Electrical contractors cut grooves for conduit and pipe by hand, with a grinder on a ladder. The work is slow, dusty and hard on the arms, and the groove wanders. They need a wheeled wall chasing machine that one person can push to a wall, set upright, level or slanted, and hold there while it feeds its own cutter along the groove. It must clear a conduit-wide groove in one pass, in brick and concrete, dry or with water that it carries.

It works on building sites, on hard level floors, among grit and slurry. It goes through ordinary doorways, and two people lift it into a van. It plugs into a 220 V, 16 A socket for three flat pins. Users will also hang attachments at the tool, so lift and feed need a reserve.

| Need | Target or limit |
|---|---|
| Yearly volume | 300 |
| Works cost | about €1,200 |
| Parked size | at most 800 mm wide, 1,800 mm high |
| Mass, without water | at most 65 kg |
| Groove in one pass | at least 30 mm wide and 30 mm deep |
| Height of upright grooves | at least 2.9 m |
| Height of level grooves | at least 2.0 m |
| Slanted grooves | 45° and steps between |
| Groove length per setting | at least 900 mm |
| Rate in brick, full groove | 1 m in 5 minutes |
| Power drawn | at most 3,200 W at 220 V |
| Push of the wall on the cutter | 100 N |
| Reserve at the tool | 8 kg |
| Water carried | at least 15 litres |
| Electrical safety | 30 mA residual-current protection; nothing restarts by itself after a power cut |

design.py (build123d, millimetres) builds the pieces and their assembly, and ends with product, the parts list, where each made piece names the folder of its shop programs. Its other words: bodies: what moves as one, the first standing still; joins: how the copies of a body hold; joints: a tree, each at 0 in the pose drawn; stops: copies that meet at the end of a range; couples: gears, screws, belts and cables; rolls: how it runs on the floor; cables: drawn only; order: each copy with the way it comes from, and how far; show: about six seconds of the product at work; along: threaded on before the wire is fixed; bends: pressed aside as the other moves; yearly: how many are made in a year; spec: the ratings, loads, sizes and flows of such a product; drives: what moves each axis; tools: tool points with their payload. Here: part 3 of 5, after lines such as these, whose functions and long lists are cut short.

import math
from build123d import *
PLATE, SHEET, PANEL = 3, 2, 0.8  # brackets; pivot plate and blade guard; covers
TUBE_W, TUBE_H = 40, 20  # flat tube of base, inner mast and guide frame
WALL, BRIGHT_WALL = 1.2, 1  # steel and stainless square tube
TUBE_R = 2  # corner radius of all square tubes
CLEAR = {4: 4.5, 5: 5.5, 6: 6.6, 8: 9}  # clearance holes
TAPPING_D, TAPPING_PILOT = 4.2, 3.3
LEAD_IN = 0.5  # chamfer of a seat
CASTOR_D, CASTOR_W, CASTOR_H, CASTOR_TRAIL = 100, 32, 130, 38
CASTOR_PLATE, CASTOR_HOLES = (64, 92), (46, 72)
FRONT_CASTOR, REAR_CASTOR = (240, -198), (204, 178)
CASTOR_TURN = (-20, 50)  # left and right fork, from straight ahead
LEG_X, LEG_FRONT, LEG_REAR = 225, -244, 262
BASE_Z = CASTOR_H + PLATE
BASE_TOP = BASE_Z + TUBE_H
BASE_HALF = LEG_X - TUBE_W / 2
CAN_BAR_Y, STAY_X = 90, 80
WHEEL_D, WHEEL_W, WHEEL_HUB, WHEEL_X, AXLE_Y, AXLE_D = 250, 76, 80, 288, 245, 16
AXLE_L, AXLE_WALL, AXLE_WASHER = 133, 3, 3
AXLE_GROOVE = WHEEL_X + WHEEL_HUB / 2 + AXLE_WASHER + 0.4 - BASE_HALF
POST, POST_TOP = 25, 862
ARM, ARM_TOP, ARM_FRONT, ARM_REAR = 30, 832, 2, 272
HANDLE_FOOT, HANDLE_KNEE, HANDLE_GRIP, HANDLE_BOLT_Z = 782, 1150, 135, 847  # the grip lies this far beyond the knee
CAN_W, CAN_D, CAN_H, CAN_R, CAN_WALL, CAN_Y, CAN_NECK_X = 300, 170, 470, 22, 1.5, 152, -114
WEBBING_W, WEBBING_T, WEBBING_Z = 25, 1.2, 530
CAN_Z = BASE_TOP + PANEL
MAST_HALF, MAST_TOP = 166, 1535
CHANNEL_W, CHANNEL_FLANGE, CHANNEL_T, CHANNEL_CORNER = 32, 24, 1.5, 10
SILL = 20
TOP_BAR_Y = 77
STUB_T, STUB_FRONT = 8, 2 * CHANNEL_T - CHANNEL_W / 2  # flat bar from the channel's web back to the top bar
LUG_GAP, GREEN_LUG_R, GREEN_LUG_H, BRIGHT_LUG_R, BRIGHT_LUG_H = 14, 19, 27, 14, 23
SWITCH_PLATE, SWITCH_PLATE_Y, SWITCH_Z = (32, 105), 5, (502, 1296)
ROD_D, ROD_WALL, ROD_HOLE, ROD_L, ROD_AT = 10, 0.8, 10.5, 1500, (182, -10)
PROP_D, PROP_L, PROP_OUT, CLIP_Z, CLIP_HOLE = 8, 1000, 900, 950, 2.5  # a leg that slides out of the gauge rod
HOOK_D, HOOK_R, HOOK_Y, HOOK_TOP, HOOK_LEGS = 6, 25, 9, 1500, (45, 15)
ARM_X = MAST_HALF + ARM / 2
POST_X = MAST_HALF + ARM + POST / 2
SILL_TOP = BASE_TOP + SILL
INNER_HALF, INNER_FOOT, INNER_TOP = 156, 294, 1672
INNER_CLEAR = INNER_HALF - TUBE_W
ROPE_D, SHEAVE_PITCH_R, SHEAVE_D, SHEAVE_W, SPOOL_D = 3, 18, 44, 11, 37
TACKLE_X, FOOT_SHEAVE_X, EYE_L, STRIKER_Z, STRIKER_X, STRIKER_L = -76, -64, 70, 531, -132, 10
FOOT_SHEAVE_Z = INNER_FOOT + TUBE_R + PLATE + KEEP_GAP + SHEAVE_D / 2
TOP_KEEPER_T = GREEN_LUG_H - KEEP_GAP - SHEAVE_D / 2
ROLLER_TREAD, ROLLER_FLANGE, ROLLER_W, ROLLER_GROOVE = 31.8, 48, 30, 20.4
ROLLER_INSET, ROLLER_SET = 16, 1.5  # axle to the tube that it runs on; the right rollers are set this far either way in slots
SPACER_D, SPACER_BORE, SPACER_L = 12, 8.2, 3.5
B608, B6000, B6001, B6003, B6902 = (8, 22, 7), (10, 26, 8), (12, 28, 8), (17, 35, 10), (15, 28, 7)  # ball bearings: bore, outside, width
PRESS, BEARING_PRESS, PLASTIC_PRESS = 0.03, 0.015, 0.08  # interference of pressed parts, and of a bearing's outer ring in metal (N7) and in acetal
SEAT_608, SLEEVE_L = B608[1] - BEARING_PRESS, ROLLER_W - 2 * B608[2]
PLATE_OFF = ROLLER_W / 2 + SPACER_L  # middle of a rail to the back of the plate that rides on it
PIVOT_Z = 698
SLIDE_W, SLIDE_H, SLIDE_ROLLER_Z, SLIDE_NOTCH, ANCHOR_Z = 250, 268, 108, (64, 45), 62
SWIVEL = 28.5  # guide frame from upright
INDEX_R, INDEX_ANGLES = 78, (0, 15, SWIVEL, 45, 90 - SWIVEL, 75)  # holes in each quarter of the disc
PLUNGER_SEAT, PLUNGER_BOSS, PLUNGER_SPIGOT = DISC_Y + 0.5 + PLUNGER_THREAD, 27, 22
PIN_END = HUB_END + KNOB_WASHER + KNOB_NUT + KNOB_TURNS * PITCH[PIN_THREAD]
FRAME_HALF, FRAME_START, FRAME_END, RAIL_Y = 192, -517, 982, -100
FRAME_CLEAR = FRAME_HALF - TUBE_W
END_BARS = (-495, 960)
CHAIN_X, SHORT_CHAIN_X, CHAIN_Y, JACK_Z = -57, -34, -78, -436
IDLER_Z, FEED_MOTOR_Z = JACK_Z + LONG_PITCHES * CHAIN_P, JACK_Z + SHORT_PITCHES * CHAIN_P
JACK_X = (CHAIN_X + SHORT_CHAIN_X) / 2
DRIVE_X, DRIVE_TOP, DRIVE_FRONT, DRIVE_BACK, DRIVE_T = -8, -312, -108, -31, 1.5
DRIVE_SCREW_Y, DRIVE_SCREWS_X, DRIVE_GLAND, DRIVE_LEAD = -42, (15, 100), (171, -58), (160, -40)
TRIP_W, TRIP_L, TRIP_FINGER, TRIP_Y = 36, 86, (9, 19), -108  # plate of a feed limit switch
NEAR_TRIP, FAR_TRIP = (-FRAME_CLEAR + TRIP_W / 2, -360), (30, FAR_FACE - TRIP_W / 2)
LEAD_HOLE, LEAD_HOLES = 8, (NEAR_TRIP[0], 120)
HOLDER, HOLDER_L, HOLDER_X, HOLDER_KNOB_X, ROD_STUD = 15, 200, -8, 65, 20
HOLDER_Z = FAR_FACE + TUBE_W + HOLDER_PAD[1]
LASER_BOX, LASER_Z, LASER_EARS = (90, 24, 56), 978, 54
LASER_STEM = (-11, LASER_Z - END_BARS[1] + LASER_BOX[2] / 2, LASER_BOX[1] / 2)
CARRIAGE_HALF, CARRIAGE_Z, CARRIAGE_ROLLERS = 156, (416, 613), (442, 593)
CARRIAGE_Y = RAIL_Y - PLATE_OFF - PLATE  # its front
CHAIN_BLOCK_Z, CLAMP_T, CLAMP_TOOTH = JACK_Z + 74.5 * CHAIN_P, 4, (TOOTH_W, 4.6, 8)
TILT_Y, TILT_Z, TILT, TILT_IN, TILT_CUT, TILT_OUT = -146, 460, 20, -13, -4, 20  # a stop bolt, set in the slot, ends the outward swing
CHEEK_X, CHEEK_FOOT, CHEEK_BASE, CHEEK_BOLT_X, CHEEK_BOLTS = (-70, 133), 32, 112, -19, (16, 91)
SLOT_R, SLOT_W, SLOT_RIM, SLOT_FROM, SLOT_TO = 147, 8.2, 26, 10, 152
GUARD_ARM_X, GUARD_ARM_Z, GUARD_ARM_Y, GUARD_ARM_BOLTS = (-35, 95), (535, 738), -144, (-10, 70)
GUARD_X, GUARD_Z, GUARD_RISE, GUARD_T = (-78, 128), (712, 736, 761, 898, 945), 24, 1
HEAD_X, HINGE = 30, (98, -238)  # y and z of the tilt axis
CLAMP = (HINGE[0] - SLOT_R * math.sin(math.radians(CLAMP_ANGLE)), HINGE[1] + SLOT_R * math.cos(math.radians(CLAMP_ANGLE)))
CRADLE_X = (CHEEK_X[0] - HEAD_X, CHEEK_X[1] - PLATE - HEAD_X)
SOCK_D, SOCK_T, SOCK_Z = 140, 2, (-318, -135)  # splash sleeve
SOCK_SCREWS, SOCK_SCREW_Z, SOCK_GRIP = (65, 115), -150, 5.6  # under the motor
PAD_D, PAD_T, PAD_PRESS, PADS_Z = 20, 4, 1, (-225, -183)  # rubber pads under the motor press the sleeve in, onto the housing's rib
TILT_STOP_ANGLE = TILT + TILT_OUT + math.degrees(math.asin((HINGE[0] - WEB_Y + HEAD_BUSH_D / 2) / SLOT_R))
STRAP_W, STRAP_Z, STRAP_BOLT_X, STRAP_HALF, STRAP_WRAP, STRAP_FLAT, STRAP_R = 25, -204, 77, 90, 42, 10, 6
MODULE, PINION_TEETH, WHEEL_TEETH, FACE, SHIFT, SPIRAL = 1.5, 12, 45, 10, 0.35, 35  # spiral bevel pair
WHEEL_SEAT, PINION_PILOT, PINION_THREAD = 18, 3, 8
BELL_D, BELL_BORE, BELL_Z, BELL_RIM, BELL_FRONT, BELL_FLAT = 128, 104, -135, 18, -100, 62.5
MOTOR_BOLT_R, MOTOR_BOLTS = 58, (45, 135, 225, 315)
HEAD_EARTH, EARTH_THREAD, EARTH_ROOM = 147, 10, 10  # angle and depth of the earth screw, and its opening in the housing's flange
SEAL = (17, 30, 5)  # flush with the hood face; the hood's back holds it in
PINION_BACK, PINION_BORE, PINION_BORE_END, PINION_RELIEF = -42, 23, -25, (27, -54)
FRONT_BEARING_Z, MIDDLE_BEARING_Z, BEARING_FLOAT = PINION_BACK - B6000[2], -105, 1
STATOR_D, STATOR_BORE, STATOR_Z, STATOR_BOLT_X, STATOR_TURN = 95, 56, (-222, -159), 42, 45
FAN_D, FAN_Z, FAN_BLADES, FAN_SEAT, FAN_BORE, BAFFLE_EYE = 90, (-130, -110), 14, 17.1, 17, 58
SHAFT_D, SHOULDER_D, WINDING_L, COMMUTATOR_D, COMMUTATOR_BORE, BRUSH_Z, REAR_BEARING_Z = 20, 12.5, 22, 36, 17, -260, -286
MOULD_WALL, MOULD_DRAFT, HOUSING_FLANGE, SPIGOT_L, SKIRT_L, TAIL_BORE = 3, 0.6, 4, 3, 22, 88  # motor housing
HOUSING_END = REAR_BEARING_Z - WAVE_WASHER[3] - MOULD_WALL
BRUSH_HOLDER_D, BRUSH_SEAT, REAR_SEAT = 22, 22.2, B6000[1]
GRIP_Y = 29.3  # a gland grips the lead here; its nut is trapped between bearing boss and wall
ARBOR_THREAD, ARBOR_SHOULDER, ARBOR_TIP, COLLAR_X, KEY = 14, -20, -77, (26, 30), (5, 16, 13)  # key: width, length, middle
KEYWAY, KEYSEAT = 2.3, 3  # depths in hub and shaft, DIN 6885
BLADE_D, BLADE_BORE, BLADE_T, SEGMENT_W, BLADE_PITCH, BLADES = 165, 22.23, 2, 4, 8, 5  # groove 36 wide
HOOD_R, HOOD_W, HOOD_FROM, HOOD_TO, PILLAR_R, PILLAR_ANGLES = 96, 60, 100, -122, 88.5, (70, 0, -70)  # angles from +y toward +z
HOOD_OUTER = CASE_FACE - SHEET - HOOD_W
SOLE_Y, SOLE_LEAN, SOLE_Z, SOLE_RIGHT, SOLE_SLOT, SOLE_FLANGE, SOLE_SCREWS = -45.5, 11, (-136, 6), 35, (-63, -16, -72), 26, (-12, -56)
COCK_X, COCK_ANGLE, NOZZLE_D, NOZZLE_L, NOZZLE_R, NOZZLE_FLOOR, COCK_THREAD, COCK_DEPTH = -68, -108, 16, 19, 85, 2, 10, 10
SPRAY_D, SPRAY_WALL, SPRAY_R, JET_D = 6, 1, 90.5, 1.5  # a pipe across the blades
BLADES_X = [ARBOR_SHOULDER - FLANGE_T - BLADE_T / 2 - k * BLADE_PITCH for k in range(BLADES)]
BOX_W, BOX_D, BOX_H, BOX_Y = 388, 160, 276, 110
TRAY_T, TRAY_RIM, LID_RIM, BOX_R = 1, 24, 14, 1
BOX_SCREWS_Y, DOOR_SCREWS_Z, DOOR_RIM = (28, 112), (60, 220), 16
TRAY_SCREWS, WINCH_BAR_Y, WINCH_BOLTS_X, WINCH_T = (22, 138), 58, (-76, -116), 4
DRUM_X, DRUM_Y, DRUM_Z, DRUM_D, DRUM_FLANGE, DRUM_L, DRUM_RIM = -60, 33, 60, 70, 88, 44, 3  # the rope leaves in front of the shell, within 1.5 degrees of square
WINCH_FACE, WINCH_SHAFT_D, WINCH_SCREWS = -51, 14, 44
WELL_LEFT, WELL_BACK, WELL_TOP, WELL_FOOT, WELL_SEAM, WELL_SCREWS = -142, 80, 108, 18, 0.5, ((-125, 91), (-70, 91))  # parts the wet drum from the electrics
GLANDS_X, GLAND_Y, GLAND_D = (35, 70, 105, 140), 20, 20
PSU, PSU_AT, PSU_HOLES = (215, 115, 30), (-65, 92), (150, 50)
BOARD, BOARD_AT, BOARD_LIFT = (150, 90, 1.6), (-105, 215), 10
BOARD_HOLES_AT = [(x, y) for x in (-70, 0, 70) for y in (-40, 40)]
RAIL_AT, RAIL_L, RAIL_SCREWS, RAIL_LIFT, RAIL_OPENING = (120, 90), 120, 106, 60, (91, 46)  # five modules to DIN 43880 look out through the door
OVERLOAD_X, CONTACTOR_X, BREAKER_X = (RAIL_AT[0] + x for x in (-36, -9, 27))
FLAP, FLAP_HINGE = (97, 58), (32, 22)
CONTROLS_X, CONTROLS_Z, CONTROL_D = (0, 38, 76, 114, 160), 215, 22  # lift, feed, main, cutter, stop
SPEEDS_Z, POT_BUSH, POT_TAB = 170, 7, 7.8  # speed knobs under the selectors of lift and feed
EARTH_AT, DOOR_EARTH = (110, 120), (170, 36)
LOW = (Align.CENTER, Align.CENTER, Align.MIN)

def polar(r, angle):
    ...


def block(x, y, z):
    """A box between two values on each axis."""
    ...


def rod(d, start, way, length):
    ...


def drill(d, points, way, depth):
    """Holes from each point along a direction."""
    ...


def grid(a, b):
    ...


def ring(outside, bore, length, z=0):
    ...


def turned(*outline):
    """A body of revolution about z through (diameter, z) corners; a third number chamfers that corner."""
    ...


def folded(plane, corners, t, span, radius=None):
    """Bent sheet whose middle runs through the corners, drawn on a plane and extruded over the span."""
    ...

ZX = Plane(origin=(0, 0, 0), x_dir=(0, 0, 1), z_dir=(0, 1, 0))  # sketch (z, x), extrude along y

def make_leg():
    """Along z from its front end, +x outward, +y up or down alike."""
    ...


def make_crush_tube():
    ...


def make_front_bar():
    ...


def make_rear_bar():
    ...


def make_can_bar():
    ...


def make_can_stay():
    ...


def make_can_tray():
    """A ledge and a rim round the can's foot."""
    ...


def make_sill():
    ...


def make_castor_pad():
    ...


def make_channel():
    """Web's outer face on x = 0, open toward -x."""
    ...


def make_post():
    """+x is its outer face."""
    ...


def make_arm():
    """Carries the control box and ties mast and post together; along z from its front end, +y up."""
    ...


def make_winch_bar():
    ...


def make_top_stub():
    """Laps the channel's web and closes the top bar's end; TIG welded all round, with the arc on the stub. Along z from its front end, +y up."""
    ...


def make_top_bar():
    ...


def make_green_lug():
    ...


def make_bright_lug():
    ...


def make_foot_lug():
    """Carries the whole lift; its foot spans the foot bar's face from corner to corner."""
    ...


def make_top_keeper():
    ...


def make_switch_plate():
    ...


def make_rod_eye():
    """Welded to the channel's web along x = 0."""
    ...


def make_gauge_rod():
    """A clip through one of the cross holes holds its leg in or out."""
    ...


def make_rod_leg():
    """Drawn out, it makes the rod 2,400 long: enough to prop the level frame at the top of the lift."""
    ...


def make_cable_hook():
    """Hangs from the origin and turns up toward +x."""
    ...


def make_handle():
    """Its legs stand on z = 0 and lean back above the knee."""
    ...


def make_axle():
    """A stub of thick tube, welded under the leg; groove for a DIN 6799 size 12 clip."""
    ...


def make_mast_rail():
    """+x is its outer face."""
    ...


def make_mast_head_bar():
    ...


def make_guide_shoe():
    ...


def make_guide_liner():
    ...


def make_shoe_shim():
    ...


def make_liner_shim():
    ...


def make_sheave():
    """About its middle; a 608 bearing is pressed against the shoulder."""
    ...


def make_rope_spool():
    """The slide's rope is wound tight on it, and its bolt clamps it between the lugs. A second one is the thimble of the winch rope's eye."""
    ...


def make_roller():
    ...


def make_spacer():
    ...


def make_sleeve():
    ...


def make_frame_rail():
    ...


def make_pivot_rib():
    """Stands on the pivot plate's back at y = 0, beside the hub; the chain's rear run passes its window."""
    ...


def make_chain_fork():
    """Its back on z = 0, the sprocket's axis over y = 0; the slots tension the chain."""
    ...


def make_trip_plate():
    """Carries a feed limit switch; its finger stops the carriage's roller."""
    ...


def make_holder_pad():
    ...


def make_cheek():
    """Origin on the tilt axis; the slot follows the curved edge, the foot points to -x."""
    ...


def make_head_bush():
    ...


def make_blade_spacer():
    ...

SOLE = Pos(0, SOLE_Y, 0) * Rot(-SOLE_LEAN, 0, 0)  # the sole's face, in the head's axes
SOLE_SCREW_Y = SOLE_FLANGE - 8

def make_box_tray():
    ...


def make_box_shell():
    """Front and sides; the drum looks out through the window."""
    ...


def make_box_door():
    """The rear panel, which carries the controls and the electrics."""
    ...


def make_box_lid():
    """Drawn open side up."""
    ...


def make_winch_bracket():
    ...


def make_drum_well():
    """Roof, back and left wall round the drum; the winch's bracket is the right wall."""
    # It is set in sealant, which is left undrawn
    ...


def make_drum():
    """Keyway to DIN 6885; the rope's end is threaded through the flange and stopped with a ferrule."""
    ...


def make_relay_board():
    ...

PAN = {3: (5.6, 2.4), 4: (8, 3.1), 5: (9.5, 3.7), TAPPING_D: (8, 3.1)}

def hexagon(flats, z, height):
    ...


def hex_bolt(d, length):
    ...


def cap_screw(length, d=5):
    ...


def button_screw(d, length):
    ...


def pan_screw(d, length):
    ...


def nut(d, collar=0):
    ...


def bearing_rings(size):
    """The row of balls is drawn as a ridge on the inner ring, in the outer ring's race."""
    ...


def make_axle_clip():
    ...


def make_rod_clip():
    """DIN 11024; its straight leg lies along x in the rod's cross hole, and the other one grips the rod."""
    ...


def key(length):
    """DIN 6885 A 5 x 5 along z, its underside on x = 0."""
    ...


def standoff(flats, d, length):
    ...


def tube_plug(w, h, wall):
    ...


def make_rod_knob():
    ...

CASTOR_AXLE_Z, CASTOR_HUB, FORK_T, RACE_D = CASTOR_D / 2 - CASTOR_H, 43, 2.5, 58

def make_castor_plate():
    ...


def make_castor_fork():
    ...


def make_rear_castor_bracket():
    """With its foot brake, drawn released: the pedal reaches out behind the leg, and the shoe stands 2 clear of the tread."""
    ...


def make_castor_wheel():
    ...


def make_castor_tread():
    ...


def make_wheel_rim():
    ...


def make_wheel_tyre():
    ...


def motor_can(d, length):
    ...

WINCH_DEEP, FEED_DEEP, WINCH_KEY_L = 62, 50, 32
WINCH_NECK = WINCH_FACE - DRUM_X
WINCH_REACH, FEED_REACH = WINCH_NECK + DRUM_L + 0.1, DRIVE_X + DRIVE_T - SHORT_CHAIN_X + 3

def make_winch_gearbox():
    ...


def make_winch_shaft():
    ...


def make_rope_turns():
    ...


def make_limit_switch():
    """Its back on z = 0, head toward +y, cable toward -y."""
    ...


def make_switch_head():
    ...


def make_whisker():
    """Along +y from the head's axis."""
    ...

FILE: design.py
def make_laser_box():
    """On z = 0; its y is the guide frame's z, from the end bar's middle."""
    with BuildPart() as box:
        with BuildSketch():
            with Locations((0, LASER_Z - END_BARS[1])):
                RectangleRounded(LASER_BOX[0], LASER_BOX[2], 3)
        extrude(amount=LASER_BOX[1])
        chamfer(box.edges().group_by(Axis.Z)[-1], 1.5)
        with BuildSketch():
            SlotCenterToCenter(2 * LASER_EARS, 15)
            with Locations((-LASER_EARS, 0), (LASER_EARS, 0)):
                Circle(CLEAR[4] / 2, mode=Mode.SUBTRACT)
        extrude(amount=SHEET)
        drill(6, [LASER_STEM], (0, -1, 0), 14)  # tapped M6 for the head's stem
        for x, y in grid(LASER_BOX[0] - 10, LASER_BOX[2] - 10):  # the lid's screws, sunk in its corners
            sunk = (x, y + LASER_Z - END_BARS[1], LASER_BOX[1] - 3)
            drill(PAN[3][0] + 0.6, [sunk], (0, 0, 1), 3)
            add(Pos(sunk) * pan_screw(3, 5))
    return box.part


def make_laser_rocker():
    """A rocker in the box's right wall, which is z = 0."""
    with BuildPart() as rocker:
        with BuildSketch(Plane.XZ):
            Polygon((-7, 0), (7, 0), (7, 6), (0, 3.5), (-7, 3), align=None)
        extrude(amount=4.5, both=True)
    return rocker.part


def make_laser_stem():
    return turned((0, -12), (6, -12, 0.5), (6, 0), (10, 0), (10, 5), (6, 5), (6, 30), (12, 30), (12, 44), (5, 44), (5, 54), (10, 54), (10, 59, 1), (0, 59))


def make_water_can():
    with BuildPart() as can:
        Box(CAN_W, CAN_D, CAN_H, align=LOW)
        fillet(can.edges().filter_by(Axis.Z), CAN_R)
        fillet(can.edges().group_by(Axis.Z)[-1], 10)
        with BuildSketch(Plane.XY.offset(CAN_WALL)):
            RectangleRounded(CAN_W - 2 * CAN_WALL, CAN_D - 2 * CAN_WALL, CAN_R - CAN_WALL)
        extrude(amount=CAN_H - 8, mode=Mode.SUBTRACT)
        with BuildSketch(Plane.XZ) as grip:
            Polygon((-88, CAN_H - 4), (88, CAN_H - 4), (72, CAN_H + 34), (-72, CAN_H + 34), align=None)
            fillet(grip.vertices().group_by(Axis.Y)[-1], 12)
            with Locations((0, CAN_H + 9)):
                SlotOverall(96, 16, mode=Mode.SUBTRACT)
        extrude(amount=11, both=True)
        add(rod(46, (CAN_NECK_X, 0, CAN_H - 4), (0, 0, 1), 26))
        add(rod(34, (-CAN_NECK_X + 6, 0, CAN_H - 4), (0, 0, 1), 18))  # vent cap
        drill(41, [(CAN_NECK_X, 0, CAN_H - 20)], (0, 0, 1), 50)
    return can.part


def make_can_cap():
    return turned((46, -16), (52, -16), (52, 3, 1), (24, 3), (24, 0), (46, 0))


def make_can_strap():
    """From the outer face of one post, round the can's back, to the other."""
    post_r, can_r = TUBE_R + WEBBING_T / 2, CAN_R + WEBBING_T / 2
    post = Vector(POST_X + POST / 2 - TUBE_R, REAR_CASTOR[1] + POST / 2 - TUBE_R)  # centres of the corners that it lies on
    can = Vector(CAN_W / 2 - CAN_R, CAN_Y + CAN_D / 2 - CAN_R)
    lean = math.atan2(can.Y - post.Y, post.X - can.X) + math.asin((can_r - post_r) / (can - post).length)
    half = [(post.X + post_r, REAR_CASTOR[1] - 10), (post.X + post_r, post.Y + post_r * math.tan(math.pi / 4 - lean / 2)), (can.X + can_r * math.tan(lean / 2), can.Y + can_r)]
    with BuildPart() as strap:
        with BuildSketch(Plane.XY.offset(-WEBBING_W / 2)):
            with BuildLine():
                FilletPolyline(half + [(-x, y) for x, y in half[::-1]], radius=(post_r, can_r, can_r, post_r))
            trace(line_width=WEBBING_T)
        extrude(amount=WEBBING_W, dir=(0, 0, 1))
        drill(CLEAR[4], [(-CAN_W, REAR_CASTOR[1], 0)], (1, 0, 0), 2 * CAN_W)  # eyelets
    return strap.part


def make_strap_buckle():
    """Round the webbing, whose inner face is y = 0."""
    with BuildPart() as buckle:
        with BuildSketch(ZX):
            RectangleRounded(WEBBING_W + 7, 42, 4)
        extrude(amount=12)
        chamfer(buckle.edges().group_by(Axis.Y)[-1], 2)
        Box(42, WEBBING_T, WEBBING_W, align=(Align.CENTER, Align.MIN, Align.CENTER), mode=Mode.SUBTRACT)
        with Locations((0, 4, 0)):
            Box(42, 5, WEBBING_W, align=(Align.CENTER, Align.MIN, Align.CENTER), mode=Mode.SUBTRACT)  # under the cam's lever
    return buckle.part


def make_pump():
    return turned((0, 0), (38, 0, 1), (38, 24), (34, 24), (34, 76, 3), (20, 76), (20, 84), (0, 84))


def make_water_cock():
    """M10 x 1 stud toward -z, hose tail toward +z, butterfly handle toward +x."""
    with BuildPart() as cock:
        add(turned((4, -8), (COCK_THREAD, -8), (COCK_THREAD, 0), (14, 0), (14, 22, 1), (7, 22), (7, 30), (8, 30), (6.5, 38), (4, 38)))
        add(rod(6, (5, 0, 12), (1, 0, 0), 15))
        with BuildSketch(Plane.YZ.offset(20)):
            with Locations((0, 12)):
                SlotOverall(28, 8, rotation=90)
        extrude(amount=7)
    return cock.part


def make_mains_plug():
    """Hangs from its cord at the origin; three flat pins to GB 1002."""
    with BuildPart() as plug:
        with BuildSketch(Plane.XZ):
            with Locations((0, -68)):
                RectangleRounded(44, 84, 14)
        extrude(amount=13, both=True)
        add(turned((0, 0), (0, -28), (18, -28), (12, 0)))
        for x, z, lean in ((0, -78, 0), (-9, -94, 30), (9, -94, -30)):
            with Locations(Location((x, -22, z), (0, lean, 0))):
                Box(1.8, 20, 8)
    return plug.part


CORD_D, LOOM_D, LEAD_D, HOSE_D = 10, 13, 5, 8


def make_cord_tag():
    with BuildPart() as tag:
        add(block((0, 66), (-0.4, 0.4), (-19, 19)))
        Cylinder(CORD_D / 2 + 1, 38)
        Hole(CORD_D / 2 + 0.05)
    return tag.part


def make_gland():
    """M20 x 1.5; seats on the wall at z = 0."""
    with BuildPart() as gland:
        add(turned((0, -8), (GLAND_D, -8), (GLAND_D, 0), (21, 0), (21, 12), (24, 12), (24, 27, 4), (0, 27)))
        add(hexagon(25, 0, 6))
        Hole((LOOM_D + 0.4) / 2)
    return gland.part


def make_gland_nut():
    return standoff(26, GLAND_D, 5)


def make_grommet():
    """Sits in a 1 mm wall, whose outer face is z = 0."""
    return turned((LEAD_D + 0.2, 1.5), (11, 1.5, 0.5), (11, 0), (LEAD_HOLE + 0.2, 0), (LEAD_HOLE + 0.2, -BRIGHT_WALL), (9.5, -BRIGHT_WALL), (7.5, -2.5), (LEAD_D + 0.2, -2.5))


def make_power_supply():
    with BuildPart() as supply:
        Box(*PSU, align=LOW)
        add(block((PSU[0] / 2 - 17, PSU[0]), (-PSU[1], PSU[1]), (14, PSU[2])), mode=Mode.SUBTRACT)  # terminal row
        drill(4, [(x, y, 0) for x, y in grid(*PSU_HOLES)], (0, 0, 1), 6)
    return supply.part


def make_din_rail():
    """Top-hat rail TS 35 x 7.5 to EN 60715, along x."""
    with BuildPart() as rail:
        add(folded(Plane.YZ, [(-17.5, 7), (-13, 7), (-13, 0.5), (13, 0.5), (13, 7), (17.5, 7)], 1, (-RAIL_L / 2, RAIL_L / 2), 0.5))
        drill(CLEAR[4], [(k * RAIL_SCREWS / 2, 0, 0) for k in (-1, 1)], (0, 0, 1), 1)
    return rail.part


def rail_module(modules, height):
    """So many modules of 18 mm wide, with its clip behind the rail's lips."""
    half = 9 * modules - 0.2
    with BuildPart() as module:
        add(block((-half, half), (-41, 41), (3, 48)))
        add(block((-half, half), (-22.5, 22.5), (48, height)))
        add(block((-half, half), (-17.5, 17.5), (6.5, 7.5)), mode=Mode.SUBTRACT)
        add(block((-half, half), (-16.8, 16.8), (3, 6.5)), mode=Mode.SUBTRACT)
    return module.part


def make_breaker():
    with BuildPart() as breaker:
        add(rail_module(2, 72))
        add(block((-15, -2), (-10, -4), (72, 80)))  # lever
        add(rod(7, (9, 12, 72), (0, 0, 1), 2))  # test button
    return breaker.part


def make_breaker_window():
    """On the door's outer face at z = 0; the flap's hinge lies above it, toward +y."""
    with BuildPart() as window:
        with BuildSketch():
            RectangleRounded(RAIL_SCREWS + 16, FLAP[1] + 16, 5)
        extrude(amount=PLATE)
        with BuildSketch():
            RectangleRounded(*FLAP, 4)
        extrude(amount=FLAP_HINGE[1] - 1)
        Box(*RAIL_OPENING, FLAP_HINGE[1], align=LOW, mode=Mode.SUBTRACT)
        for x in (-36.2, 30.2):
            add(block((x, x + 6), (FLAP_HINGE[0] - 1.5, FLAP_HINGE[0] + 1.5), (0, FLAP_HINGE[1])))
            add(rod(5, (x, *FLAP_HINGE), (1, 0, 0), 6))
        add(rod(2, (-33, *FLAP_HINGE), (1, 0, 0), 66))
        drill(CLEAR[4], [(side * RAIL_SCREWS / 2, 0, 0) for side in (-1, 1)], (0, 0, 1), PLATE)
    return window.part


def make_breaker_flap():
    with BuildPart() as flap:
        with BuildSketch(Plane.XY.offset(FLAP_HINGE[1] - 1)):
            RectangleRounded(*FLAP, 4)
            Rectangle(60, 2 * FLAP_HINGE[0])  # hinge leaf and finger tab
        extrude(amount=2)
        add(rod(5, (-30, *FLAP_HINGE), (1, 0, 0), 60))
        drill(2.2, [(-30, *FLAP_HINGE)], (1, 0, 0), 60)
    return flap.part


def make_speed_pot():
    """Seats on the panel's back at z = 0, its lugs toward -y."""
    with BuildPart() as pot:
        add(turned((0, -8.5), (16.5, -8.5, 0.8), (16.5, 0), (POT_BUSH, 0), (POT_BUSH, 7), (6.1, 7), (6.1, -1.5), (0, -1.5)))
        add(block((-7, 7), (-17.5, 0), (-3.8, -1.9)))
        add(rod(2, (POT_TAB, 0, -0.5), (0, 0, 1), 0.5 + PANEL))  # keeps it from turning
    return pot.part


def make_speed_knob():
    """With the potentiometer's shaft."""
    with BuildPart() as knob:
        add(turned((0, -1.4), (6, -1.4), (6, 8), (16, 8), (16, 2), (20, 2), (20, 18, 0.8), (0, 18)))
        with Locations((0, 0, 5)):
            with PolarLocations(10.3, 20):
                Cylinder(1.2, 14, align=LOW, mode=Mode.SUBTRACT)
    return knob.part


def make_stop_button():
    return turned((0, -13), (CONTROL_D, -13), (CONTROL_D, 0), (29.5, 0), (29.5, 11), (20, 11), (20, 20), (40, 20), (40, 39, 6), (0, 39))


def make_selector():
    with BuildPart() as selector:
        add(turned((0, -13), (CONTROL_D, -13), (CONTROL_D, 0), (29.5, 0), (29.5, 11, 1), (22, 11), (22, 15), (0, 15)))
        with BuildSketch(Plane.XY.offset(15)):
            SlotOverall(28, 7, rotation=90)
        extrude(amount=12)
    return selector.part


def make_contact_block(deep=44):
    """Nut and contacts, behind the panel at z = 0."""
    with BuildPart() as contacts:
        Cylinder(29 / 2, 14, align=LOW)
        add(block((-15, 15), (-20, 20), (14, deep)))
        drill(CONTROL_D, [(0, 0, 0)], (0, 0, 1), 13)
    return contacts.part


# ---- Motor parts, gears and blades of the head
def sector(inner, outer, middle, half):
    with BuildSketch() as part:
        Circle(outer)
        Circle(inner, mode=Mode.SUBTRACT)
        Polygon((0, 0), *[polar(3 * outer, middle + k * half) for k in (-1, 0, 1)], align=None, mode=Mode.INTERSECT)
    return part.sketch


YOKE_R, POLE_SHOE_R = 38, 30
YOKE_SWELL = 9  # radius round each screw's hole, so that the yoke keeps its section there


def make_stator():
    with BuildPart() as stator:
        with BuildSketch(Plane.XY.offset(STATOR_Z[0])):
            Circle(STATOR_D / 2)
            Circle(YOKE_R, mode=Mode.SUBTRACT)
            for middle in (90, 270):
                add(sector(STATOR_BORE / 2, YOKE_R + 1, middle, 38))
                add(sector(STATOR_BORE / 2, POLE_SHOE_R, middle, 58))
            with Locations((-STATOR_BOLT_X, 0), (STATOR_BOLT_X, 0)):
                Circle(YOKE_SWELL)
                Circle(CLEAR[4] / 2, mode=Mode.SUBTRACT)
            Circle(STATOR_D / 2, mode=Mode.INTERSECT)
        extrude(amount=STATOR_Z[1] - STATOR_Z[0])
    return stator.part


def make_field_coil():
    stack = STATOR_Z[1] - STATOR_Z[0]
    with BuildPart() as coil:
        extrude(Pos(0, 0, STATOR_Z[0] - 17) * sector(POLE_SHOE_R + 0.1, YOKE_R - 0.1, 90, 66), amount=stack + 34, dir=(0, 0, 1))
        extrude(Pos(0, 0, STATOR_Z[0]) * sector(STATOR_BORE / 2, STATOR_D, 90, 38), amount=stack, dir=(0, 0, 1), mode=Mode.SUBTRACT)
    return coil.part


def make_armature():
    """Shaft and slotted stack; the pinion sits on its pilot and screws onto its left-hand M8 end, which the load tightens.
    With a third bearing beside the fan, its first critical speed is about 35,000 rpm."""
    pilot, middle, rear, coils = PINION_BACK + PINION_PILOT, MIDDLE_BEARING_Z + B6902[2] + 1, REAR_BEARING_Z + B6000[2], STATOR_Z[0] - WINDING_L
    with BuildPart() as armature:
        with BuildSketch(Plane.XY.offset(STATOR_Z[0])):
            Circle(STATOR_BORE / 2 - 0.5)
            with PolarLocations(STATOR_BORE / 2, 12):
                Rectangle(4, 2.4, mode=Mode.SUBTRACT)
        extrude(amount=STATOR_Z[1] - STATOR_Z[0])
        add(turned((0, pilot + PINION_THREAD), (8, pilot + PINION_THREAD, 0.6), (8, pilot), (B6000[0], pilot, LEAD_IN), (B6000[0], FRONT_BEARING_Z), (SHOULDER_D, FRONT_BEARING_Z), (SHOULDER_D, middle),
                   (B6902[0], middle, LEAD_IN), (B6902[0], MIDDLE_BEARING_Z), (FAN_SEAT - 0.5, MIDDLE_BEARING_Z), (FAN_SEAT, FAN_Z[1]), (FAN_SEAT, FAN_Z[0]), (SHAFT_D, FAN_Z[0]), (SHAFT_D, coils),
                   (COMMUTATOR_BORE, coils), (COMMUTATOR_BORE, rear + 1), (SHOULDER_D, rear + 1), (SHOULDER_D, rear), (B6000[0], rear), (B6000[0], REAR_BEARING_Z, LEAD_IN), (0, REAR_BEARING_Z)))
        with Locations((0, 0, FAN_Z[0] + 6)):
            with PolarLocations(FAN_SEAT / 2, 24):
                Box(0.4, 0.5, 10, align=LOW, mode=Mode.SUBTRACT)  # straight knurl under the fan
    return armature.part


def make_winding_head():
    return turned((SHAFT_D, 0), (50, 0), (50, 8), (42, 17), (26, WINDING_L), (SHAFT_D, WINDING_L))


def make_commutator():
    with BuildPart() as commutator:
        with BuildSketch():
            Circle(COMMUTATOR_D / 2)
            Circle(COMMUTATOR_BORE / 2, mode=Mode.SUBTRACT)
            with PolarLocations(COMMUTATOR_D / 2, 24):
                Rectangle(2, 0.6, mode=Mode.SUBTRACT)
        extrude(amount=13, both=True)
    return commutator.part


BRUSH, BRUSH_CAP_R = (7, 17, 17), 56


def make_brush_holder():
    """Radial along z from the motor's axis; its y lies along the commutator."""
    with BuildPart() as holder:
        add(turned((0, 20), (BRUSH_HOLDER_D, 20, 0.5), (BRUSH_HOLDER_D, TAIL_BORE / 2 + MOULD_WALL), (26, TAIL_BORE / 2 + MOULD_WALL), (26, BRUSH_CAP_R + 4, 1), (0, BRUSH_CAP_R + 4)))
        Box(BRUSH[0] + 0.1, BRUSH[1] + 0.1, BRUSH_CAP_R - 4, align=LOW, mode=Mode.SUBTRACT)
    return holder.part

def make_carbon_brush():
    with BuildPart() as brush:
        Box(BRUSH[0], BRUSH[1], COMMUTATOR_D / 2 + BRUSH[2], align=LOW)
        drill(COMMUTATOR_D + 0.1, [(0, -BRUSH[1], 0)], (0, 1, 0), 2 * BRUSH[1])
    return brush.part


def make_brush_spring():
    start = COMMUTATOR_D / 2 + BRUSH[2]
    return ring(6.5, 5.3, BRUSH_CAP_R - 4 - start, start)  # free length 32


def bevel_gear(teeth, mate, shift, spiral, first, hub):
    """Spiral teeth on a cone whose apex is the origin; hub is the body's outline from the teeth's heel round to their toe."""
    cone, pressure = math.atan2(teeth, mate), math.radians(20)
    length = MODULE * math.hypot(teeth, mate) / 2
    toe, virtual = 1 - FACE / length, MODULE * teeth / 2 / math.cos(cone)
    root, tip = MODULE * (shift - 1.25), MODULE * (shift + 1)
    thick = MODULE * (math.pi / 2 + 2 * shift * math.tan(pressure)) - 0.15

    def involute(angle):
        return math.tan(angle) - angle

    def point(height, side):
        r = virtual + height
        half = thick / 2 / virtual + involute(pressure) - involute(math.acos(min(1, virtual * math.cos(pressure) / r)))
        h = r * math.cos(side * half) - virtual
        return Vector(length * math.sin(cone) + h * math.cos(cone), r * math.sin(side * half), length * math.cos(cone) - h * math.sin(cone))

    heights = [root - 0.3] + [root + (tip - root) * k / 5 for k in range(1, 6)]
    flanks = [point(h, -1) for h in heights] + [point(h, 1) for h in heights[::-1]]
    twist = math.degrees(math.tan(math.radians(spiral)) / math.sin(cone))
    stations = [toe + 0.003 + (0.994 - toe) * k / 4 for k in range(5)]
    tooth = Solid.make_loft([Wire.make_polygon([p * f for p in flanks]).rotate(Axis.Z, twist * math.log(f)) for f in stations])
    heel = point(root, 0)
    with BuildPart() as gear:
        add(turned((2 * heel.X * toe, heel.Z * toe), (2 * heel.X, heel.Z), *hub))
        add([tooth.rotate(Axis.Z, first + 360 * k / teeth) for k in range(teeth)])
    return gear.part


def make_bevel_pinion():
    back, pilot, floor = -PINION_BACK, -PINION_BACK - PINION_PILOT - 0.5, -PINION_BACK - PINION_PILOT - PINION_THREAD - 2
    return bevel_gear(PINION_TEETH, WHEEL_TEETH, SHIFT, SPIRAL, 0, [(14, 35), (14, back), (B6000[0], back, 0.3), (B6000[0], pilot), (8, pilot), (8, floor), (0, floor), (0, 24.4)])


def make_bevel_wheel():
    bore = WHEEL_SEAT - PRESS
    with BuildPart() as wheel:
        add(bevel_gear(WHEEL_TEETH, PINION_TEETH, -SHIFT, -SPIRAL, 270 + 180 / WHEEL_TEETH, [(64, 16), (30, 16), (30, COLLAR_X[0]), (bore, COLLAR_X[0], LEAD_IN), (bore, 0), (22.4, 0), (22.4, 1), (28, 1), (28, 10), (45, 10)]))
        add(block((0, WHEEL_SEAT / 2 + KEYWAY), (-KEY[0] / 2, KEY[0] / 2), (0, COLLAR_X[0])), mode=Mode.SUBTRACT)
    return wheel.part


def make_spindle_seal():
    bore, outside, wide = SEAL
    return turned((bore, 0), (outside, 0), (outside, wide), (outside - 4, wide), (outside - 4, 1.5), (bore + 4, 1.5), (bore + 4, wide - 1), (bore, wide - 1))


SEGMENTS, SEGMENT_H = 10, 10


def make_blade_core():
    with BuildPart() as core:
        with BuildSketch():
            Circle(BLADE_D / 2 - SEGMENT_H)
            Circle(BLADE_BORE / 2, mode=Mode.SUBTRACT)
            with PolarLocations(BLADE_D / 2 - SEGMENT_H, SEGMENTS, 180 / SEGMENTS):
                SlotOverall(18, 5, mode=Mode.SUBTRACT)  # gullets
        extrude(amount=BLADE_T)
    return core.part


def make_blade_segments():
    with BuildPart() as rim:
        with BuildSketch(Plane.XY.offset((BLADE_T - SEGMENT_W) / 2)):
            Circle(BLADE_D / 2)
            Circle(BLADE_D / 2 - SEGMENT_H, mode=Mode.SUBTRACT)
            with PolarLocations(BLADE_D / 2, SEGMENTS, 180 / SEGMENTS):
                Rectangle(3 * SEGMENT_H, 5, mode=Mode.SUBTRACT)
        extrude(amount=SEGMENT_W)
    return rim.part


def make_sleeve_tie():
    with BuildPart() as tie:
        add(ring(SOCK_D + 3, SOCK_D, 5))
        add(block((-4, 4), (-SOCK_D / 2 - 7, -SOCK_D / 2 - 0.5), (-1, 6)))
    return tie.part


# ---- Where things stand
X, Y, Z = Vector(1, 0, 0), Vector(0, 1, 0), Vector(0, 0, 1)
SIDES = (-1, 1)


def at(origin, z, x=None):
    """A place whose own z, and x if given, point these ways."""
    return Location(Plane(origin, x_dir=x or (Y if abs(Vector(z).X) > 0.9 else X), z_dir=z))


def up(z):
    return Pos(0, 0, z)


def down(z):
    """Turned over, at that height."""
    return Pos(0, 0, z) * Rot(180, 0, 0)


BOX = Pos(0, BOX_Y, ARM_TOP)
SLIDE = Pos(0, 0, PIVOT_Z)
FRAME = SLIDE * Rot(0, SWIVEL, 0)
HEAD = FRAME * Pos(HEAD_X, TILT_Y, TILT_Z) * Rot(TILT, 0, 0) * Pos(0, -HINGE[0], -HINGE[1])
SPINDLE = HEAD * at((0, 0, 0), X, Y)
PIVOT = FRAME * at((0, 0, 0), Y)
FRONT_CASTORS = [Pos(s * FRONT_CASTOR[0], FRONT_CASTOR[1], CASTOR_H) for s in SIDES]
REAR_CASTORS = [Pos(s * REAR_CASTOR[0], REAR_CASTOR[1], CASTOR_H) for s in SIDES]
FORKS = [place * Rot(0, 0, turn) for place, turn in zip(FRONT_CASTORS, CASTOR_TURN)]
FRONT_WHEELS = [place * at((0, -CASTOR_TRAIL, CASTOR_AXLE_Z), X) for place in FORKS]
REAR_WHEELS = [place * at((0, 0, CASTOR_AXLE_Z), X) for place in REAR_CASTORS]
LEG_BOLTS, PAD_BOLTS = ([place * Pos(way * s * turn * CASTOR_HOLES[0] / 2, k * CASTOR_HOLES[1] / 2) for places, turn in ((FRONT_CASTORS, -1), (REAR_CASTORS, 1)) for s, place in zip(SIDES, places) for k in SIDES] for way in (1, -1))
AXLE_Z = BASE_Z - AXLE_D / 2
AXLE_ENDS = [at((0, AXLE_Y, AXLE_Z), s * X) for s in SIDES]
HANDLE_BOLTS = [at((s * POST_X, REAR_CASTOR[1], HANDLE_BOLT_Z), -Y) for s in SIDES]
SPOOL = at((0, 0, SILL_TOP + GREEN_LUG_H), -Y)
SHEAVES = [at((TACKLE_X, TOP_BAR_Y, MAST_TOP - ARM - GREEN_LUG_H), -X), at((FOOT_SHEAVE_X, TUBE_H / 2 + BRIGHT_LUG_H, FOOT_SHEAVE_Z), -X), at((0, 0, INNER_TOP - TUBE_W - BRIGHT_LUG_H), Y)]
LUG_OUT = LUG_GAP / 2 + PLATE
THIMBLE = SHEAVES[0] * up(-LUG_GAP - PLATE)  # the winch rope's eye lies round a second spool, between two lugs
FERRULE = Pos(THIMBLE.position) * Pos(0, -ROPE_D, -EYE_L)
ROLLERS = [SLIDE * at((x, 0, z), -Y) for x, z in grid(2 * (INNER_CLEAR - ROLLER_INSET), 2 * SLIDE_ROLLER_Z)] + [FRAME * at((s * (FRAME_CLEAR - ROLLER_INSET), RAIL_Y, z), -Y) for s in SIDES for z in CARRIAGE_ROLLERS]
SPROCKETS = [FRAME * at((JACK_X, CHAIN_Y, JACK_Z), X, Z), FRAME * at((CHAIN_X, CHAIN_Y, IDLER_Z), X, Z)]
TWINS = ROLLERS + SPROCKETS  # each runs on two 608 bearings
BEARINGS_608 = [place * up(z) for place in TWINS for z in (SLEEVE_L / 2, -ROLLER_W / 2)] + [place * up(-B608[2] / 2) for place in SHEAVES]
HEAD_SCREW = HEAD * at((0, BELL_FLAT, BELL_Z + BELL_RIM / 2), Y)
SPACERS = [place * up(z) for place in TWINS for z in (ROLLER_W / 2, -PLATE_OFF)] + [place * up(z) for place in SHEAVES for z in (B608[2] / 2, -LUG_GAP / 2)]
SWITCH_X = -MAST_HALF - SWITCH_PLATE[0] / 2
SWITCHES = [at((SWITCH_X, SWITCH_PLATE_Y + PLATE, z), Y, s * X) for z, s in zip(SWITCH_Z, (1, -1))] + [FRAME * at((x, TRIP_Y + PLATE, z), Y, way) for (x, z), way in ((NEAR_TRIP, -X), (FAR_TRIP, Z))]
WHISKER_TURNS = (-103, 103, 25, -10)  # the heads are set so that the hard stops come about 14 mm after the first touch
WINCH = BOX * at((WINCH_FACE, DRUM_Y, DRUM_Z), -X, Z)
FEED_MOTOR = FRAME * at((DRIVE_X + DRIVE_T, CHAIN_Y, FEED_MOTOR_Z), -X, Z)
MOTOR_SPROCKET = FRAME * at((SHORT_CHAIN_X, CHAIN_Y, FEED_MOTOR_Z), X, Z)
DOOR = BOX * at((0, BOX_D - PANEL, 0), -Y, X)  # its inner face; x across, y up
BOARD_POSTS = [DOOR * Pos(BOARD_AT[0] + x, BOARD_AT[1] + y) for x, y in BOARD_HOLES_AT]
RAIL_BOLTS = [DOOR * Pos(RAIL_AT[0] + s * RAIL_SCREWS / 2, RAIL_AT[1]) for s in SIDES]
CONTROLS = [DOOR * Pos(x, CONTROLS_Z) for x in CONTROLS_X]
SPEEDS = [BOX * at((x, BOX_D - PANEL, SPEEDS_Z), Y, -X) for x in CONTROLS_X[:2]]
RAIL = DOOR * Pos(0, RAIL_AT[1]) * down(RAIL_LIFT + 1)
BREAKER_WINDOW = BOX * at((RAIL_AT[0], BOX_D, RAIL_AT[1]), Y, -X)
GLANDS = [BOX * at((x, GLAND_Y, 0), -Z) for x in GLANDS_X] + [FRAME * Pos(*DRIVE_GLAND, DRIVE_TOP - DRIVE_T), HEAD * Pos(0, GRIP_Y) * down(HOUSING_END)]
GLAND_WALLS = [TRAY_T] * (len(GLANDS) - 1) + [MOULD_WALL]
PANEL_SCREWS = ([BOX * at((s * (BOX_W / 2 + t), y, z), s * X) for t, z in ((TRAY_T, TRAY_RIM - 9), (PANEL, BOX_H - LID_RIM + 5)) for s in SIDES for y in BOX_SCREWS_Y]
                + [BOX * at((s * BOX_W / 2, BOX_D - DOOR_RIM + 6, z), s * X) for s in SIDES for z in DOOR_SCREWS_Z])
PANEL_NUTS = [place * down(-PANEL - (TRAY_T if k < 4 else PANEL)) for k, place in enumerate(PANEL_SCREWS)]
EARTHS = [(BOX * Pos(EARTH_AT), TRAY_T), (DOOR * Pos(*DOOR_EARTH, -PANEL), PANEL)]  # outer face and thickness
WINCH_BOLTS = [BOX * Pos(x, WINCH_BAR_Y, -TUBE_H) for x in WINCH_BOLTS_X]
KEEPERS = [WINCH * up(WINCH_REACH), PIVOT * up(PIN_END)]
PLUNGER = SLIDE * at((INDEX_R, PLUNGER_SEAT, 0), Y)
GUARD_ARM_SCREWS = [FRAME * at((x, CARRIAGE_Y - SHEET, GUARD_ARM_Z[0] + 14), -Y) for x in GUARD_ARM_BOLTS]
GUARD_SCREWS = [FRAME * at((x, GUARD_ARM_Y - SHEET - GUARD_T, GUARD_Z[0] + 10), -Y) for x in GUARD_ARM_BOLTS]
BLOCK = FRAME * at((CHAIN_X, CARRIAGE_Y + PLATE, CHAIN_BLOCK_Z), Y)
CHEEK_BOLT_PLACES = [FRAME * at((x + CHEEK_BOLT_X, CARRIAGE_Y, TILT_Z + z), -Y) for x in CHEEK_X for z in CHEEK_BOLTS]
TILT_BOLTS = [HEAD * at((x, *p), s * X) for p in (HINGE, CLAMP) for x, s in zip(CRADLE_X, SIDES)]  # on the cradle's outer faces
TILT_WASHERS = [place * up(z) for place, z in zip(TILT_BOLTS, (SPACER_L, SPACER_L, PLATE, PLATE))]
TILT_STOP = FRAME * Pos(CHEEK_X[1] - PLATE, TILT_Y, TILT_Z) * Rot(TILT_STOP_ANGLE, 0, 0) * at((0, 0, SLOT_R), -X)  # inside the right cheek; the cradle's web lands on its bush
EARTH_SCREW = HEAD * Pos(polar(MOTOR_BOLT_R, HEAD_EARTH)) * down(BELL_Z)
STRAP_BOLTS = [HEAD * at((s * STRAP_BOLT_X, 0, STRAP_Z), -Y) for s in SIDES]
SOCK_BOLTS = [HEAD * at((*polar(SOCK_D / 2, a), SOCK_SCREW_Z), (*polar(1, a), 0), Z) for a in SOCK_SCREWS]
LASER = FRAME * at((0, RAIL_Y - TUBE_H / 2, END_BARS[1]), -Y)
ROD_KNOBS = [FRAME * Pos(s * HOLDER_KNOB_X, RAIL_Y, HOLDER_Z + HOLDER) for s in SIDES]
BLADE_PLACES = [SPINDLE * up(x - BLADE_T / 2) * Rot(0, 0, 13 * k) for k, x in enumerate(BLADES_X)]
BRUSHES = [HEAD * at((0, 0, BRUSH_Z), s * X, Y) for s in SIDES]
FIELD = HEAD * Rot(0, 0, STATOR_TURN)
PILLARS = [SPINDLE * Pos(*polar(PILLAR_R, a), HOOD_OUTER) for a in PILLAR_ANGLES]
SOLE_BOLTS = [HEAD * SOLE * at((HOOD_OUTER, SOLE_SCREW_Y, z), X) for z in SOLE_SCREWS]
NOZZLE = HEAD * at((COCK_X, *polar(NOZZLE_R, COCK_ANGLE)), (0, *polar(1, COCK_ANGLE)))
SPRAY = SPINDLE * Rot(0, 0, COCK_ANGLE) * Pos(SPRAY_R, 0)
CAN = Pos(0, CAN_Y, CAN_Z)
WEBBING_ENDS = [at((s * (POST_X + POST / 2 + WEBBING_T), REAR_CASTOR[1], WEBBING_Z), s * X) for s in SIDES]
PLUG_AT, TAG_Z = (232, 60, 478), 534

if __name__ == "__main__":
    leg, pad, channel, post, arm, stub, green_lug, bright_lug, foot_lug = make_leg(), make_castor_pad(), make_channel(), make_post(), make_arm(), make_top_stub(), make_green_lug(), make_bright_lug(), make_foot_lug()
    switch_plate, trip_plate, mast_rail, frame_rail, shoe, liner = make_switch_plate(), make_trip_plate(), make_mast_rail(), make_frame_rail(), make_guide_shoe(), make_guide_liner()
    sheave, roller, spacer, sleeve, spool, fork, cheek, blade_spacer = make_sheave(), make_roller(), make_spacer(), make_sleeve(), make_rope_spool(), make_chain_fork(), make_cheek(), make_blade_spacer()
    castor_plate, castor_fork, castor_wheel, castor_tread, rear_bracket = make_castor_plate(), make_castor_fork(), make_castor_wheel(), make_castor_tread(), make_rear_castor_bracket()
    rim, tyre, axle_clip, flat_plug, square_plug = make_wheel_rim(), make_wheel_tyre(), make_axle_clip(), tube_plug(TUBE_W, TUBE_H, BRIGHT_WALL), tube_plug(ARM, ARM, WALL)
    limit_switch, switch_head, whisker, gland, gland_nut, selector, contacts = make_limit_switch(), make_switch_head(), make_whisker(), make_gland(), make_gland_nut(), make_selector(), make_contact_block()
    coil, winding, holder, brush, brush_spring, core, segments, rod_knob = make_field_coil(), make_winding_head(), make_brush_holder(), make_carbon_brush(), make_brush_spring(), make_blade_core(), make_blade_segments(), make_rod_knob()
    rings_608, rings_6000, rings_6001, rings_6003, rings_6902 = (bearing_rings(size) for size in (B608, B6000, B6001, B6003, B6902))
    lock_nut_8, lock_nut_6, lock_nut_5, lock_nut_4, nut_4 = nut(8, 2.4), nut(6, 1.8), nut(5, 1.5), nut(4, 1.8), nut(4)
    weld_nut_8, weld_nut_6, weld_nut_4, crush_tube, axle, pivot_rib = standoff(14, 8, 6.5), standoff(11, 6, 5), standoff(9, 4, 3.5), make_crush_tube(), make_axle(), make_pivot_rib()
    m8x16, m8x20, m8x30, m8x40, m8x55, m6x16, m6x35, m6x140 = (hex_bolt(*size) for size in ((8, 16), (8, 20), (8, 30), (8, 40), (8, 55), (6, 16), (6, 35), (6, 140)))
    button_m8x50, button_m6x12, button_m5x10, cap_m5x16, cap_m5x20 = button_screw(8, 50), button_screw(6, 12), button_screw(5, 10), cap_screw(16), cap_screw(20)
    tapping, m3x5, m4x5, m4x8, m4x10, m4x70, m5x12 = (pan_screw(*size) for size in ((TAPPING_D, 9.5), (3, 5), (4, 5), (4, 8), (4, 10), (4, 70), (5, 12)))
    grommet, head_bush, cradle_pad = make_grommet(), make_head_bush(), turned((0, -PAD_T), (PAD_D - 3.2, -PAD_T), (PAD_D, 0), (0, 0))
    shoe_shim, liner_shim, holder_pad, speed_pot, speed_knob = make_shoe_shim(), make_liner_shim(), make_holder_pad(), make_speed_pot(), make_speed_knob()
    long_tapping, washer_4, pot_nut, rail_post = pan_screw(TAPPING_D, 13), ring(12, 4.3, 1), standoff(10, POT_BUSH, 2), standoff(7, 4, RAIL_LIFT)
    washer_16, washer_8, keeper, pillar, board_post = ring(30, 17, 3), ring(16, 8.4, 1.6), ring(18, 6.4, 1.6), standoff(7, 4, HOOD_W), standoff(5.5, 3, BOARD_LIFT)
    assembly = Compound(children=[
        *[at((s * LEG_X, LEG_FRONT, BASE_Z + TUBE_H / 2), Y, s * X) * leg for s in SIDES],  # Leg
        at((-BASE_HALF, 0, BASE_Z + TUBE_H / 2), X) * make_front_bar(),  # Front bar-1
        at((-BASE_HALF, REAR_CASTOR[1], BASE_Z + TUBE_H / 2), X) * make_rear_bar(),  # Rear bar-1
        at((-BASE_HALF, CAN_BAR_Y, BASE_Z + SILL / 2), X) * make_can_bar(),  # Can bar-1
        at((STAY_X, TUBE_W / 2, BASE_Z + SILL / 2), Y) * make_can_stay(),  # Can stay-1
        CAN * up(-PANEL) * make_can_tray(),  # Can tray-1
        *[place * pad for place in FRONT_CASTORS + REAR_CASTORS],  # Castor pad
        *[at((s * MAST_HALF, 0, BASE_TOP), Z, s * X) * channel for s in SIDES],  # Channel
        at((CHANNEL_T - MAST_HALF, 0, BASE_TOP + SILL / 2), X) * make_sill(),  # Sill-1
        *[at((s * POST_X, REAR_CASTOR[1], BASE_TOP), Z, s * X) * post for s in SIDES],  # Post
        *[at((s * ARM_X, ARM_FRONT, ARM_TOP - ARM / 2), Y, -X) * arm for s in SIDES],  # Arm
        at((-MAST_HALF, BOX_Y + WINCH_BAR_Y, ARM_TOP - TUBE_H / 2), X) * make_winch_bar(),  # Winch bar-1
        *[at((s * (MAST_HALF + STUB_T / 2), STUB_FRONT, MAST_TOP - ARM / 2), Y, -X) * stub for s in SIDES],  # Top stub
        at((-MAST_HALF, TOP_BAR_Y, MAST_TOP - ARM / 2), X) * make_top_bar(),  # Top bar-1
        *[place * Pos(0, -GREEN_LUG_H) * green_lug for place in [axis * up(z) for axis in (SPOOL, SHEAVES[0]) for z in (LUG_GAP / 2, -LUG_OUT)] + [THIMBLE * up(-LUG_OUT)]],  # Green lug
        Pos(TACKLE_X, TOP_BAR_Y - ARM / 2 + TUBE_R, MAST_TOP - ARM - TOP_KEEPER_T) * make_top_keeper(),  # Top keeper-1
        *[at((SWITCH_X, SWITCH_PLATE_Y + PLATE, z), -Y) * switch_plate for z in SWITCH_Z],  # Switch plate
        Pos(MAST_HALF, 0, ARM_TOP + 8) * make_rod_eye(),  # Rod eye-1
        Pos(*ROD_AT, BASE_Z + WALL) * make_gauge_rod(),  # Gauge rod-1
        Pos(*ROD_AT, BASE_Z + WALL) * make_rod_leg(),  # Rod leg-1
        at((*ROD_AT, BASE_Z + WALL + CLIP_Z), -Z, Y - X) * make_rod_clip(),  # Rod clip-1
        Pos(MAST_HALF + HOOK_D / 2, HOOK_Y, HOOK_TOP) * make_cable_hook(),  # Cable hook-1
        *[at((s * ARM_X, ARM_FRONT, ARM_TOP - ARM / 2), -Y) * square_plug for s in SIDES],  # Arm plug
        Pos(0, REAR_CASTOR[1], HANDLE_FOOT) * make_handle(),  # Handle-1
        *[place * up(POST / 2) * m6x35 for place in HANDLE_BOLTS],  # Handle bolt
        *[place * down(-POST / 2) * lock_nut_6 for place in HANDLE_BOLTS],  # Handle nut
        *[place * castor_plate for place in FRONT_CASTORS],  # Castor plate
        *[place * castor_fork for place in FORKS],  # Castor fork
        *[place * castor_wheel for place in FRONT_WHEELS],  # Castor wheel
        *[place * castor_tread for place in FRONT_WHEELS],  # Castor tread
        *[place * rear_bracket for place in REAR_CASTORS],  # Rear castor bracket
        *[place * castor_wheel for place in REAR_WHEELS],  # Rear castor wheel
        *[place * castor_tread for place in REAR_WHEELS],  # Rear castor tread
        *[place * down(-PLATE) * m8x40 for place in LEG_BOLTS],  # Leg bolt
        *[place * down(-PLATE) * m8x20 for place in PAD_BOLTS],  # Pad bolt
        *[place * up(z) * lock_nut_8 for places, z in ((LEG_BOLTS, PLATE + TUBE_H), (PAD_BOLTS, PLATE)) for place in places],  # Castor nut
        *[place * crush_tube for place in [bolt * up(PLATE) for bolt in LEG_BOLTS] + WINCH_BOLTS],  # Crush tube
        *[place * up(BASE_HALF) * axle for place in AXLE_ENDS],  # Axle
        *[place * up(WHEEL_X) * rim for place in AXLE_ENDS],  # Wheel rim
        *[place * up(WHEEL_X) * tyre for place in AXLE_ENDS],  # Wheel tyre
        *[place * up(z) * washer_16 for place in AXLE_ENDS for z in (WHEEL_X - WHEEL_HUB / 2 - AXLE_WASHER, WHEEL_X + WHEEL_HUB / 2)],  # Axle washer
        *[place * up(BASE_HALF + AXLE_GROOVE + 0.1) * axle_clip for place in AXLE_ENDS],  # Axle clip
        CAN * make_water_can(),  # Water can-1
        CAN * Pos(CAN_NECK_X, 0, CAN_H + 22) * make_can_cap(),  # Can cap-1
        CAN * Pos(CAN_NECK_X, 0, CAN_WALL) * make_pump(),  # Pump-1
        up(WEBBING_Z) * make_can_strap(),  # Can strap-1
        Pos(0, CAN_Y + CAN_D / 2, WEBBING_Z) * make_strap_buckle(),  # Strap buckle-1
        *[place * washer_4 for place in WEBBING_ENDS],  # Can strap washer
        *[place * up(1) * tapping for place in WEBBING_ENDS],  # Can strap screw
        Pos(PLUG_AT) * make_mains_plug(),  # Mains plug-1
        Pos(*PLUG_AT[:2], TAG_Z) * make_cord_tag(),  # Cord tag-1
        BOX * make_box_tray(),  # Box tray-1
        BOX * make_box_shell(),  # Box shell-1
        BOX * make_box_door(),  # Box door-1
        BOX * up(BOX_H) * Rot(0, 180, 0) * make_box_lid(),  # Box lid-1
        *[BOX * Pos(s * ARM_X, y, TRAY_T) * tapping for s in SIDES for y in TRAY_SCREWS],  # Box screw
        *[place * m4x8 for place in PANEL_SCREWS],  # Panel screw
        *[place * weld_nut_4 for place in PANEL_NUTS],  # Panel nut
        *[place * gland for place in GLANDS],  # Gland
        *[place * down(-wall) * gland_nut for place, wall in zip(GLANDS, GLAND_WALLS)],  # Gland nut
        *[place * down(0) * m6x16 for place, t in EARTHS],  # Earth stud
        *[place * up(t) * lock_nut_6 for place, t in EARTHS],  # Earth nut
        BOX * make_winch_bracket(),  # Winch bracket-1
        WINCH * make_winch_gearbox(),  # Winch gearbox-1
        WINCH * at((32, 32, -WINCH_DEEP / 2), X) * motor_can(60, 150),  # Winch motor-1
        WINCH * make_winch_shaft(),  # Winch shaft-1
        WINCH * Pos(WINCH_SHAFT_D / 2 - KEYSEAT, 0, WINCH_NECK + DRUM_L / 2) * key(WINCH_KEY_L),  # Drum key-1
        WINCH * up(WINCH_NECK) * make_drum(),  # Drum-1
        WINCH * up(WINCH_NECK + DRUM_L - DRUM_RIM) * make_rope_turns(),  # Rope turns-1
        *[place * keeper for place in KEEPERS],  # Keeper washer
        *[place * up(1.6) * button_m6x12 for place in KEEPERS],  # Keeper screw
        *[WINCH * Pos(x, y, WINCH_T) * button_m6x12 for x, y in grid(WINCH_SCREWS, WINCH_SCREWS)],  # Winch screw
        *[place * down(0) * hex_bolt(8, 35) for place in WINCH_BOLTS],  # Winch bolt
        *[place * up(TUBE_H + TRAY_T + WINCH_T) * weld_nut_8 for place in WINCH_BOLTS],  # Winch nut
        BOX * make_drum_well(),  # Drum well-1
        *[BOX * Pos(*p, 2 * TRAY_T) * tapping for p in WELL_SCREWS],  # Well screw
        DOOR * Pos(PSU_AT) * make_power_supply(),  # Power supply-1
        *[DOOR * Pos(PSU_AT[0] + x, PSU_AT[1] + y) * down(-PANEL) * m4x5 for x, y in grid(*PSU_HOLES)],  # Supply screw
        DOOR * Pos(*BOARD_AT, BOARD_LIFT) * make_relay_board(),  # Relay board-1
        *[place * board_post for place in BOARD_POSTS],  # Board post
        *[place * end * m3x5 for end in (down(-PANEL), up(BOARD_LIFT + BOARD[2])) for place in BOARD_POSTS],  # Board screw
        BREAKER_WINDOW * make_breaker_window(),  # Breaker window-1
        BREAKER_WINDOW * make_breaker_flap(),  # Breaker flap-1
        *[place * down(-PANEL - PLATE) * m4x10 for place in RAIL_BOLTS],  # Window screw
        *[place * rail_post for place in RAIL_BOLTS],  # Rail post
        RAIL * Pos(RAIL_AT[0], 0) * make_din_rail(),  # DIN rail-1
        *[place * up(RAIL_LIFT + 1) * m4x8 for place in RAIL_BOLTS],  # Rail screw
        RAIL * Pos(BREAKER_X, 0) * make_breaker(),  # Breaker-1
        RAIL * Pos(CONTACTOR_X, 0) * rail_module(2, 66),  # Contactor-1
        RAIL * Pos(OVERLOAD_X, 0) * rail_module(1, 66),  # Overload relay-1
        *[place * down(-PANEL) * selector for place in CONTROLS[:2]],  # Selector
        *[place * contacts for place in CONTROLS[:2]],  # Selector contacts
        *[place * speed_pot for place in SPEEDS],  # Speed pot
        *[place * up(PANEL) * pot_nut for place in SPEEDS],  # Pot nut
        *[place * speed_knob for place in SPEEDS],  # Speed knob
        CONTROLS[2] * down(-PANEL) * selector,  # Main switch-1
        CONTROLS[2] * contacts,  # Main contacts-1
        CONTROLS[3] * down(-PANEL) * selector,  # Cutter switch-1
        CONTROLS[3] * make_contact_block(60),  # Cutter contacts-1
        CONTROLS[4] * down(-PANEL) * make_stop_button(),  # Stop button-1
        CONTROLS[4] * contacts,  # Stop contacts-1
        *[at((s * (INNER_HALF - TUBE_W / 2), 0, INNER_FOOT), Z, s * X) * mast_rail for s in SIDES],  # Mast rail

        at((-INNER_CLEAR, 0, INNER_TOP - TUBE_W / 2), X, Z) * make_mast_head_bar(),  # Mast head bar-1
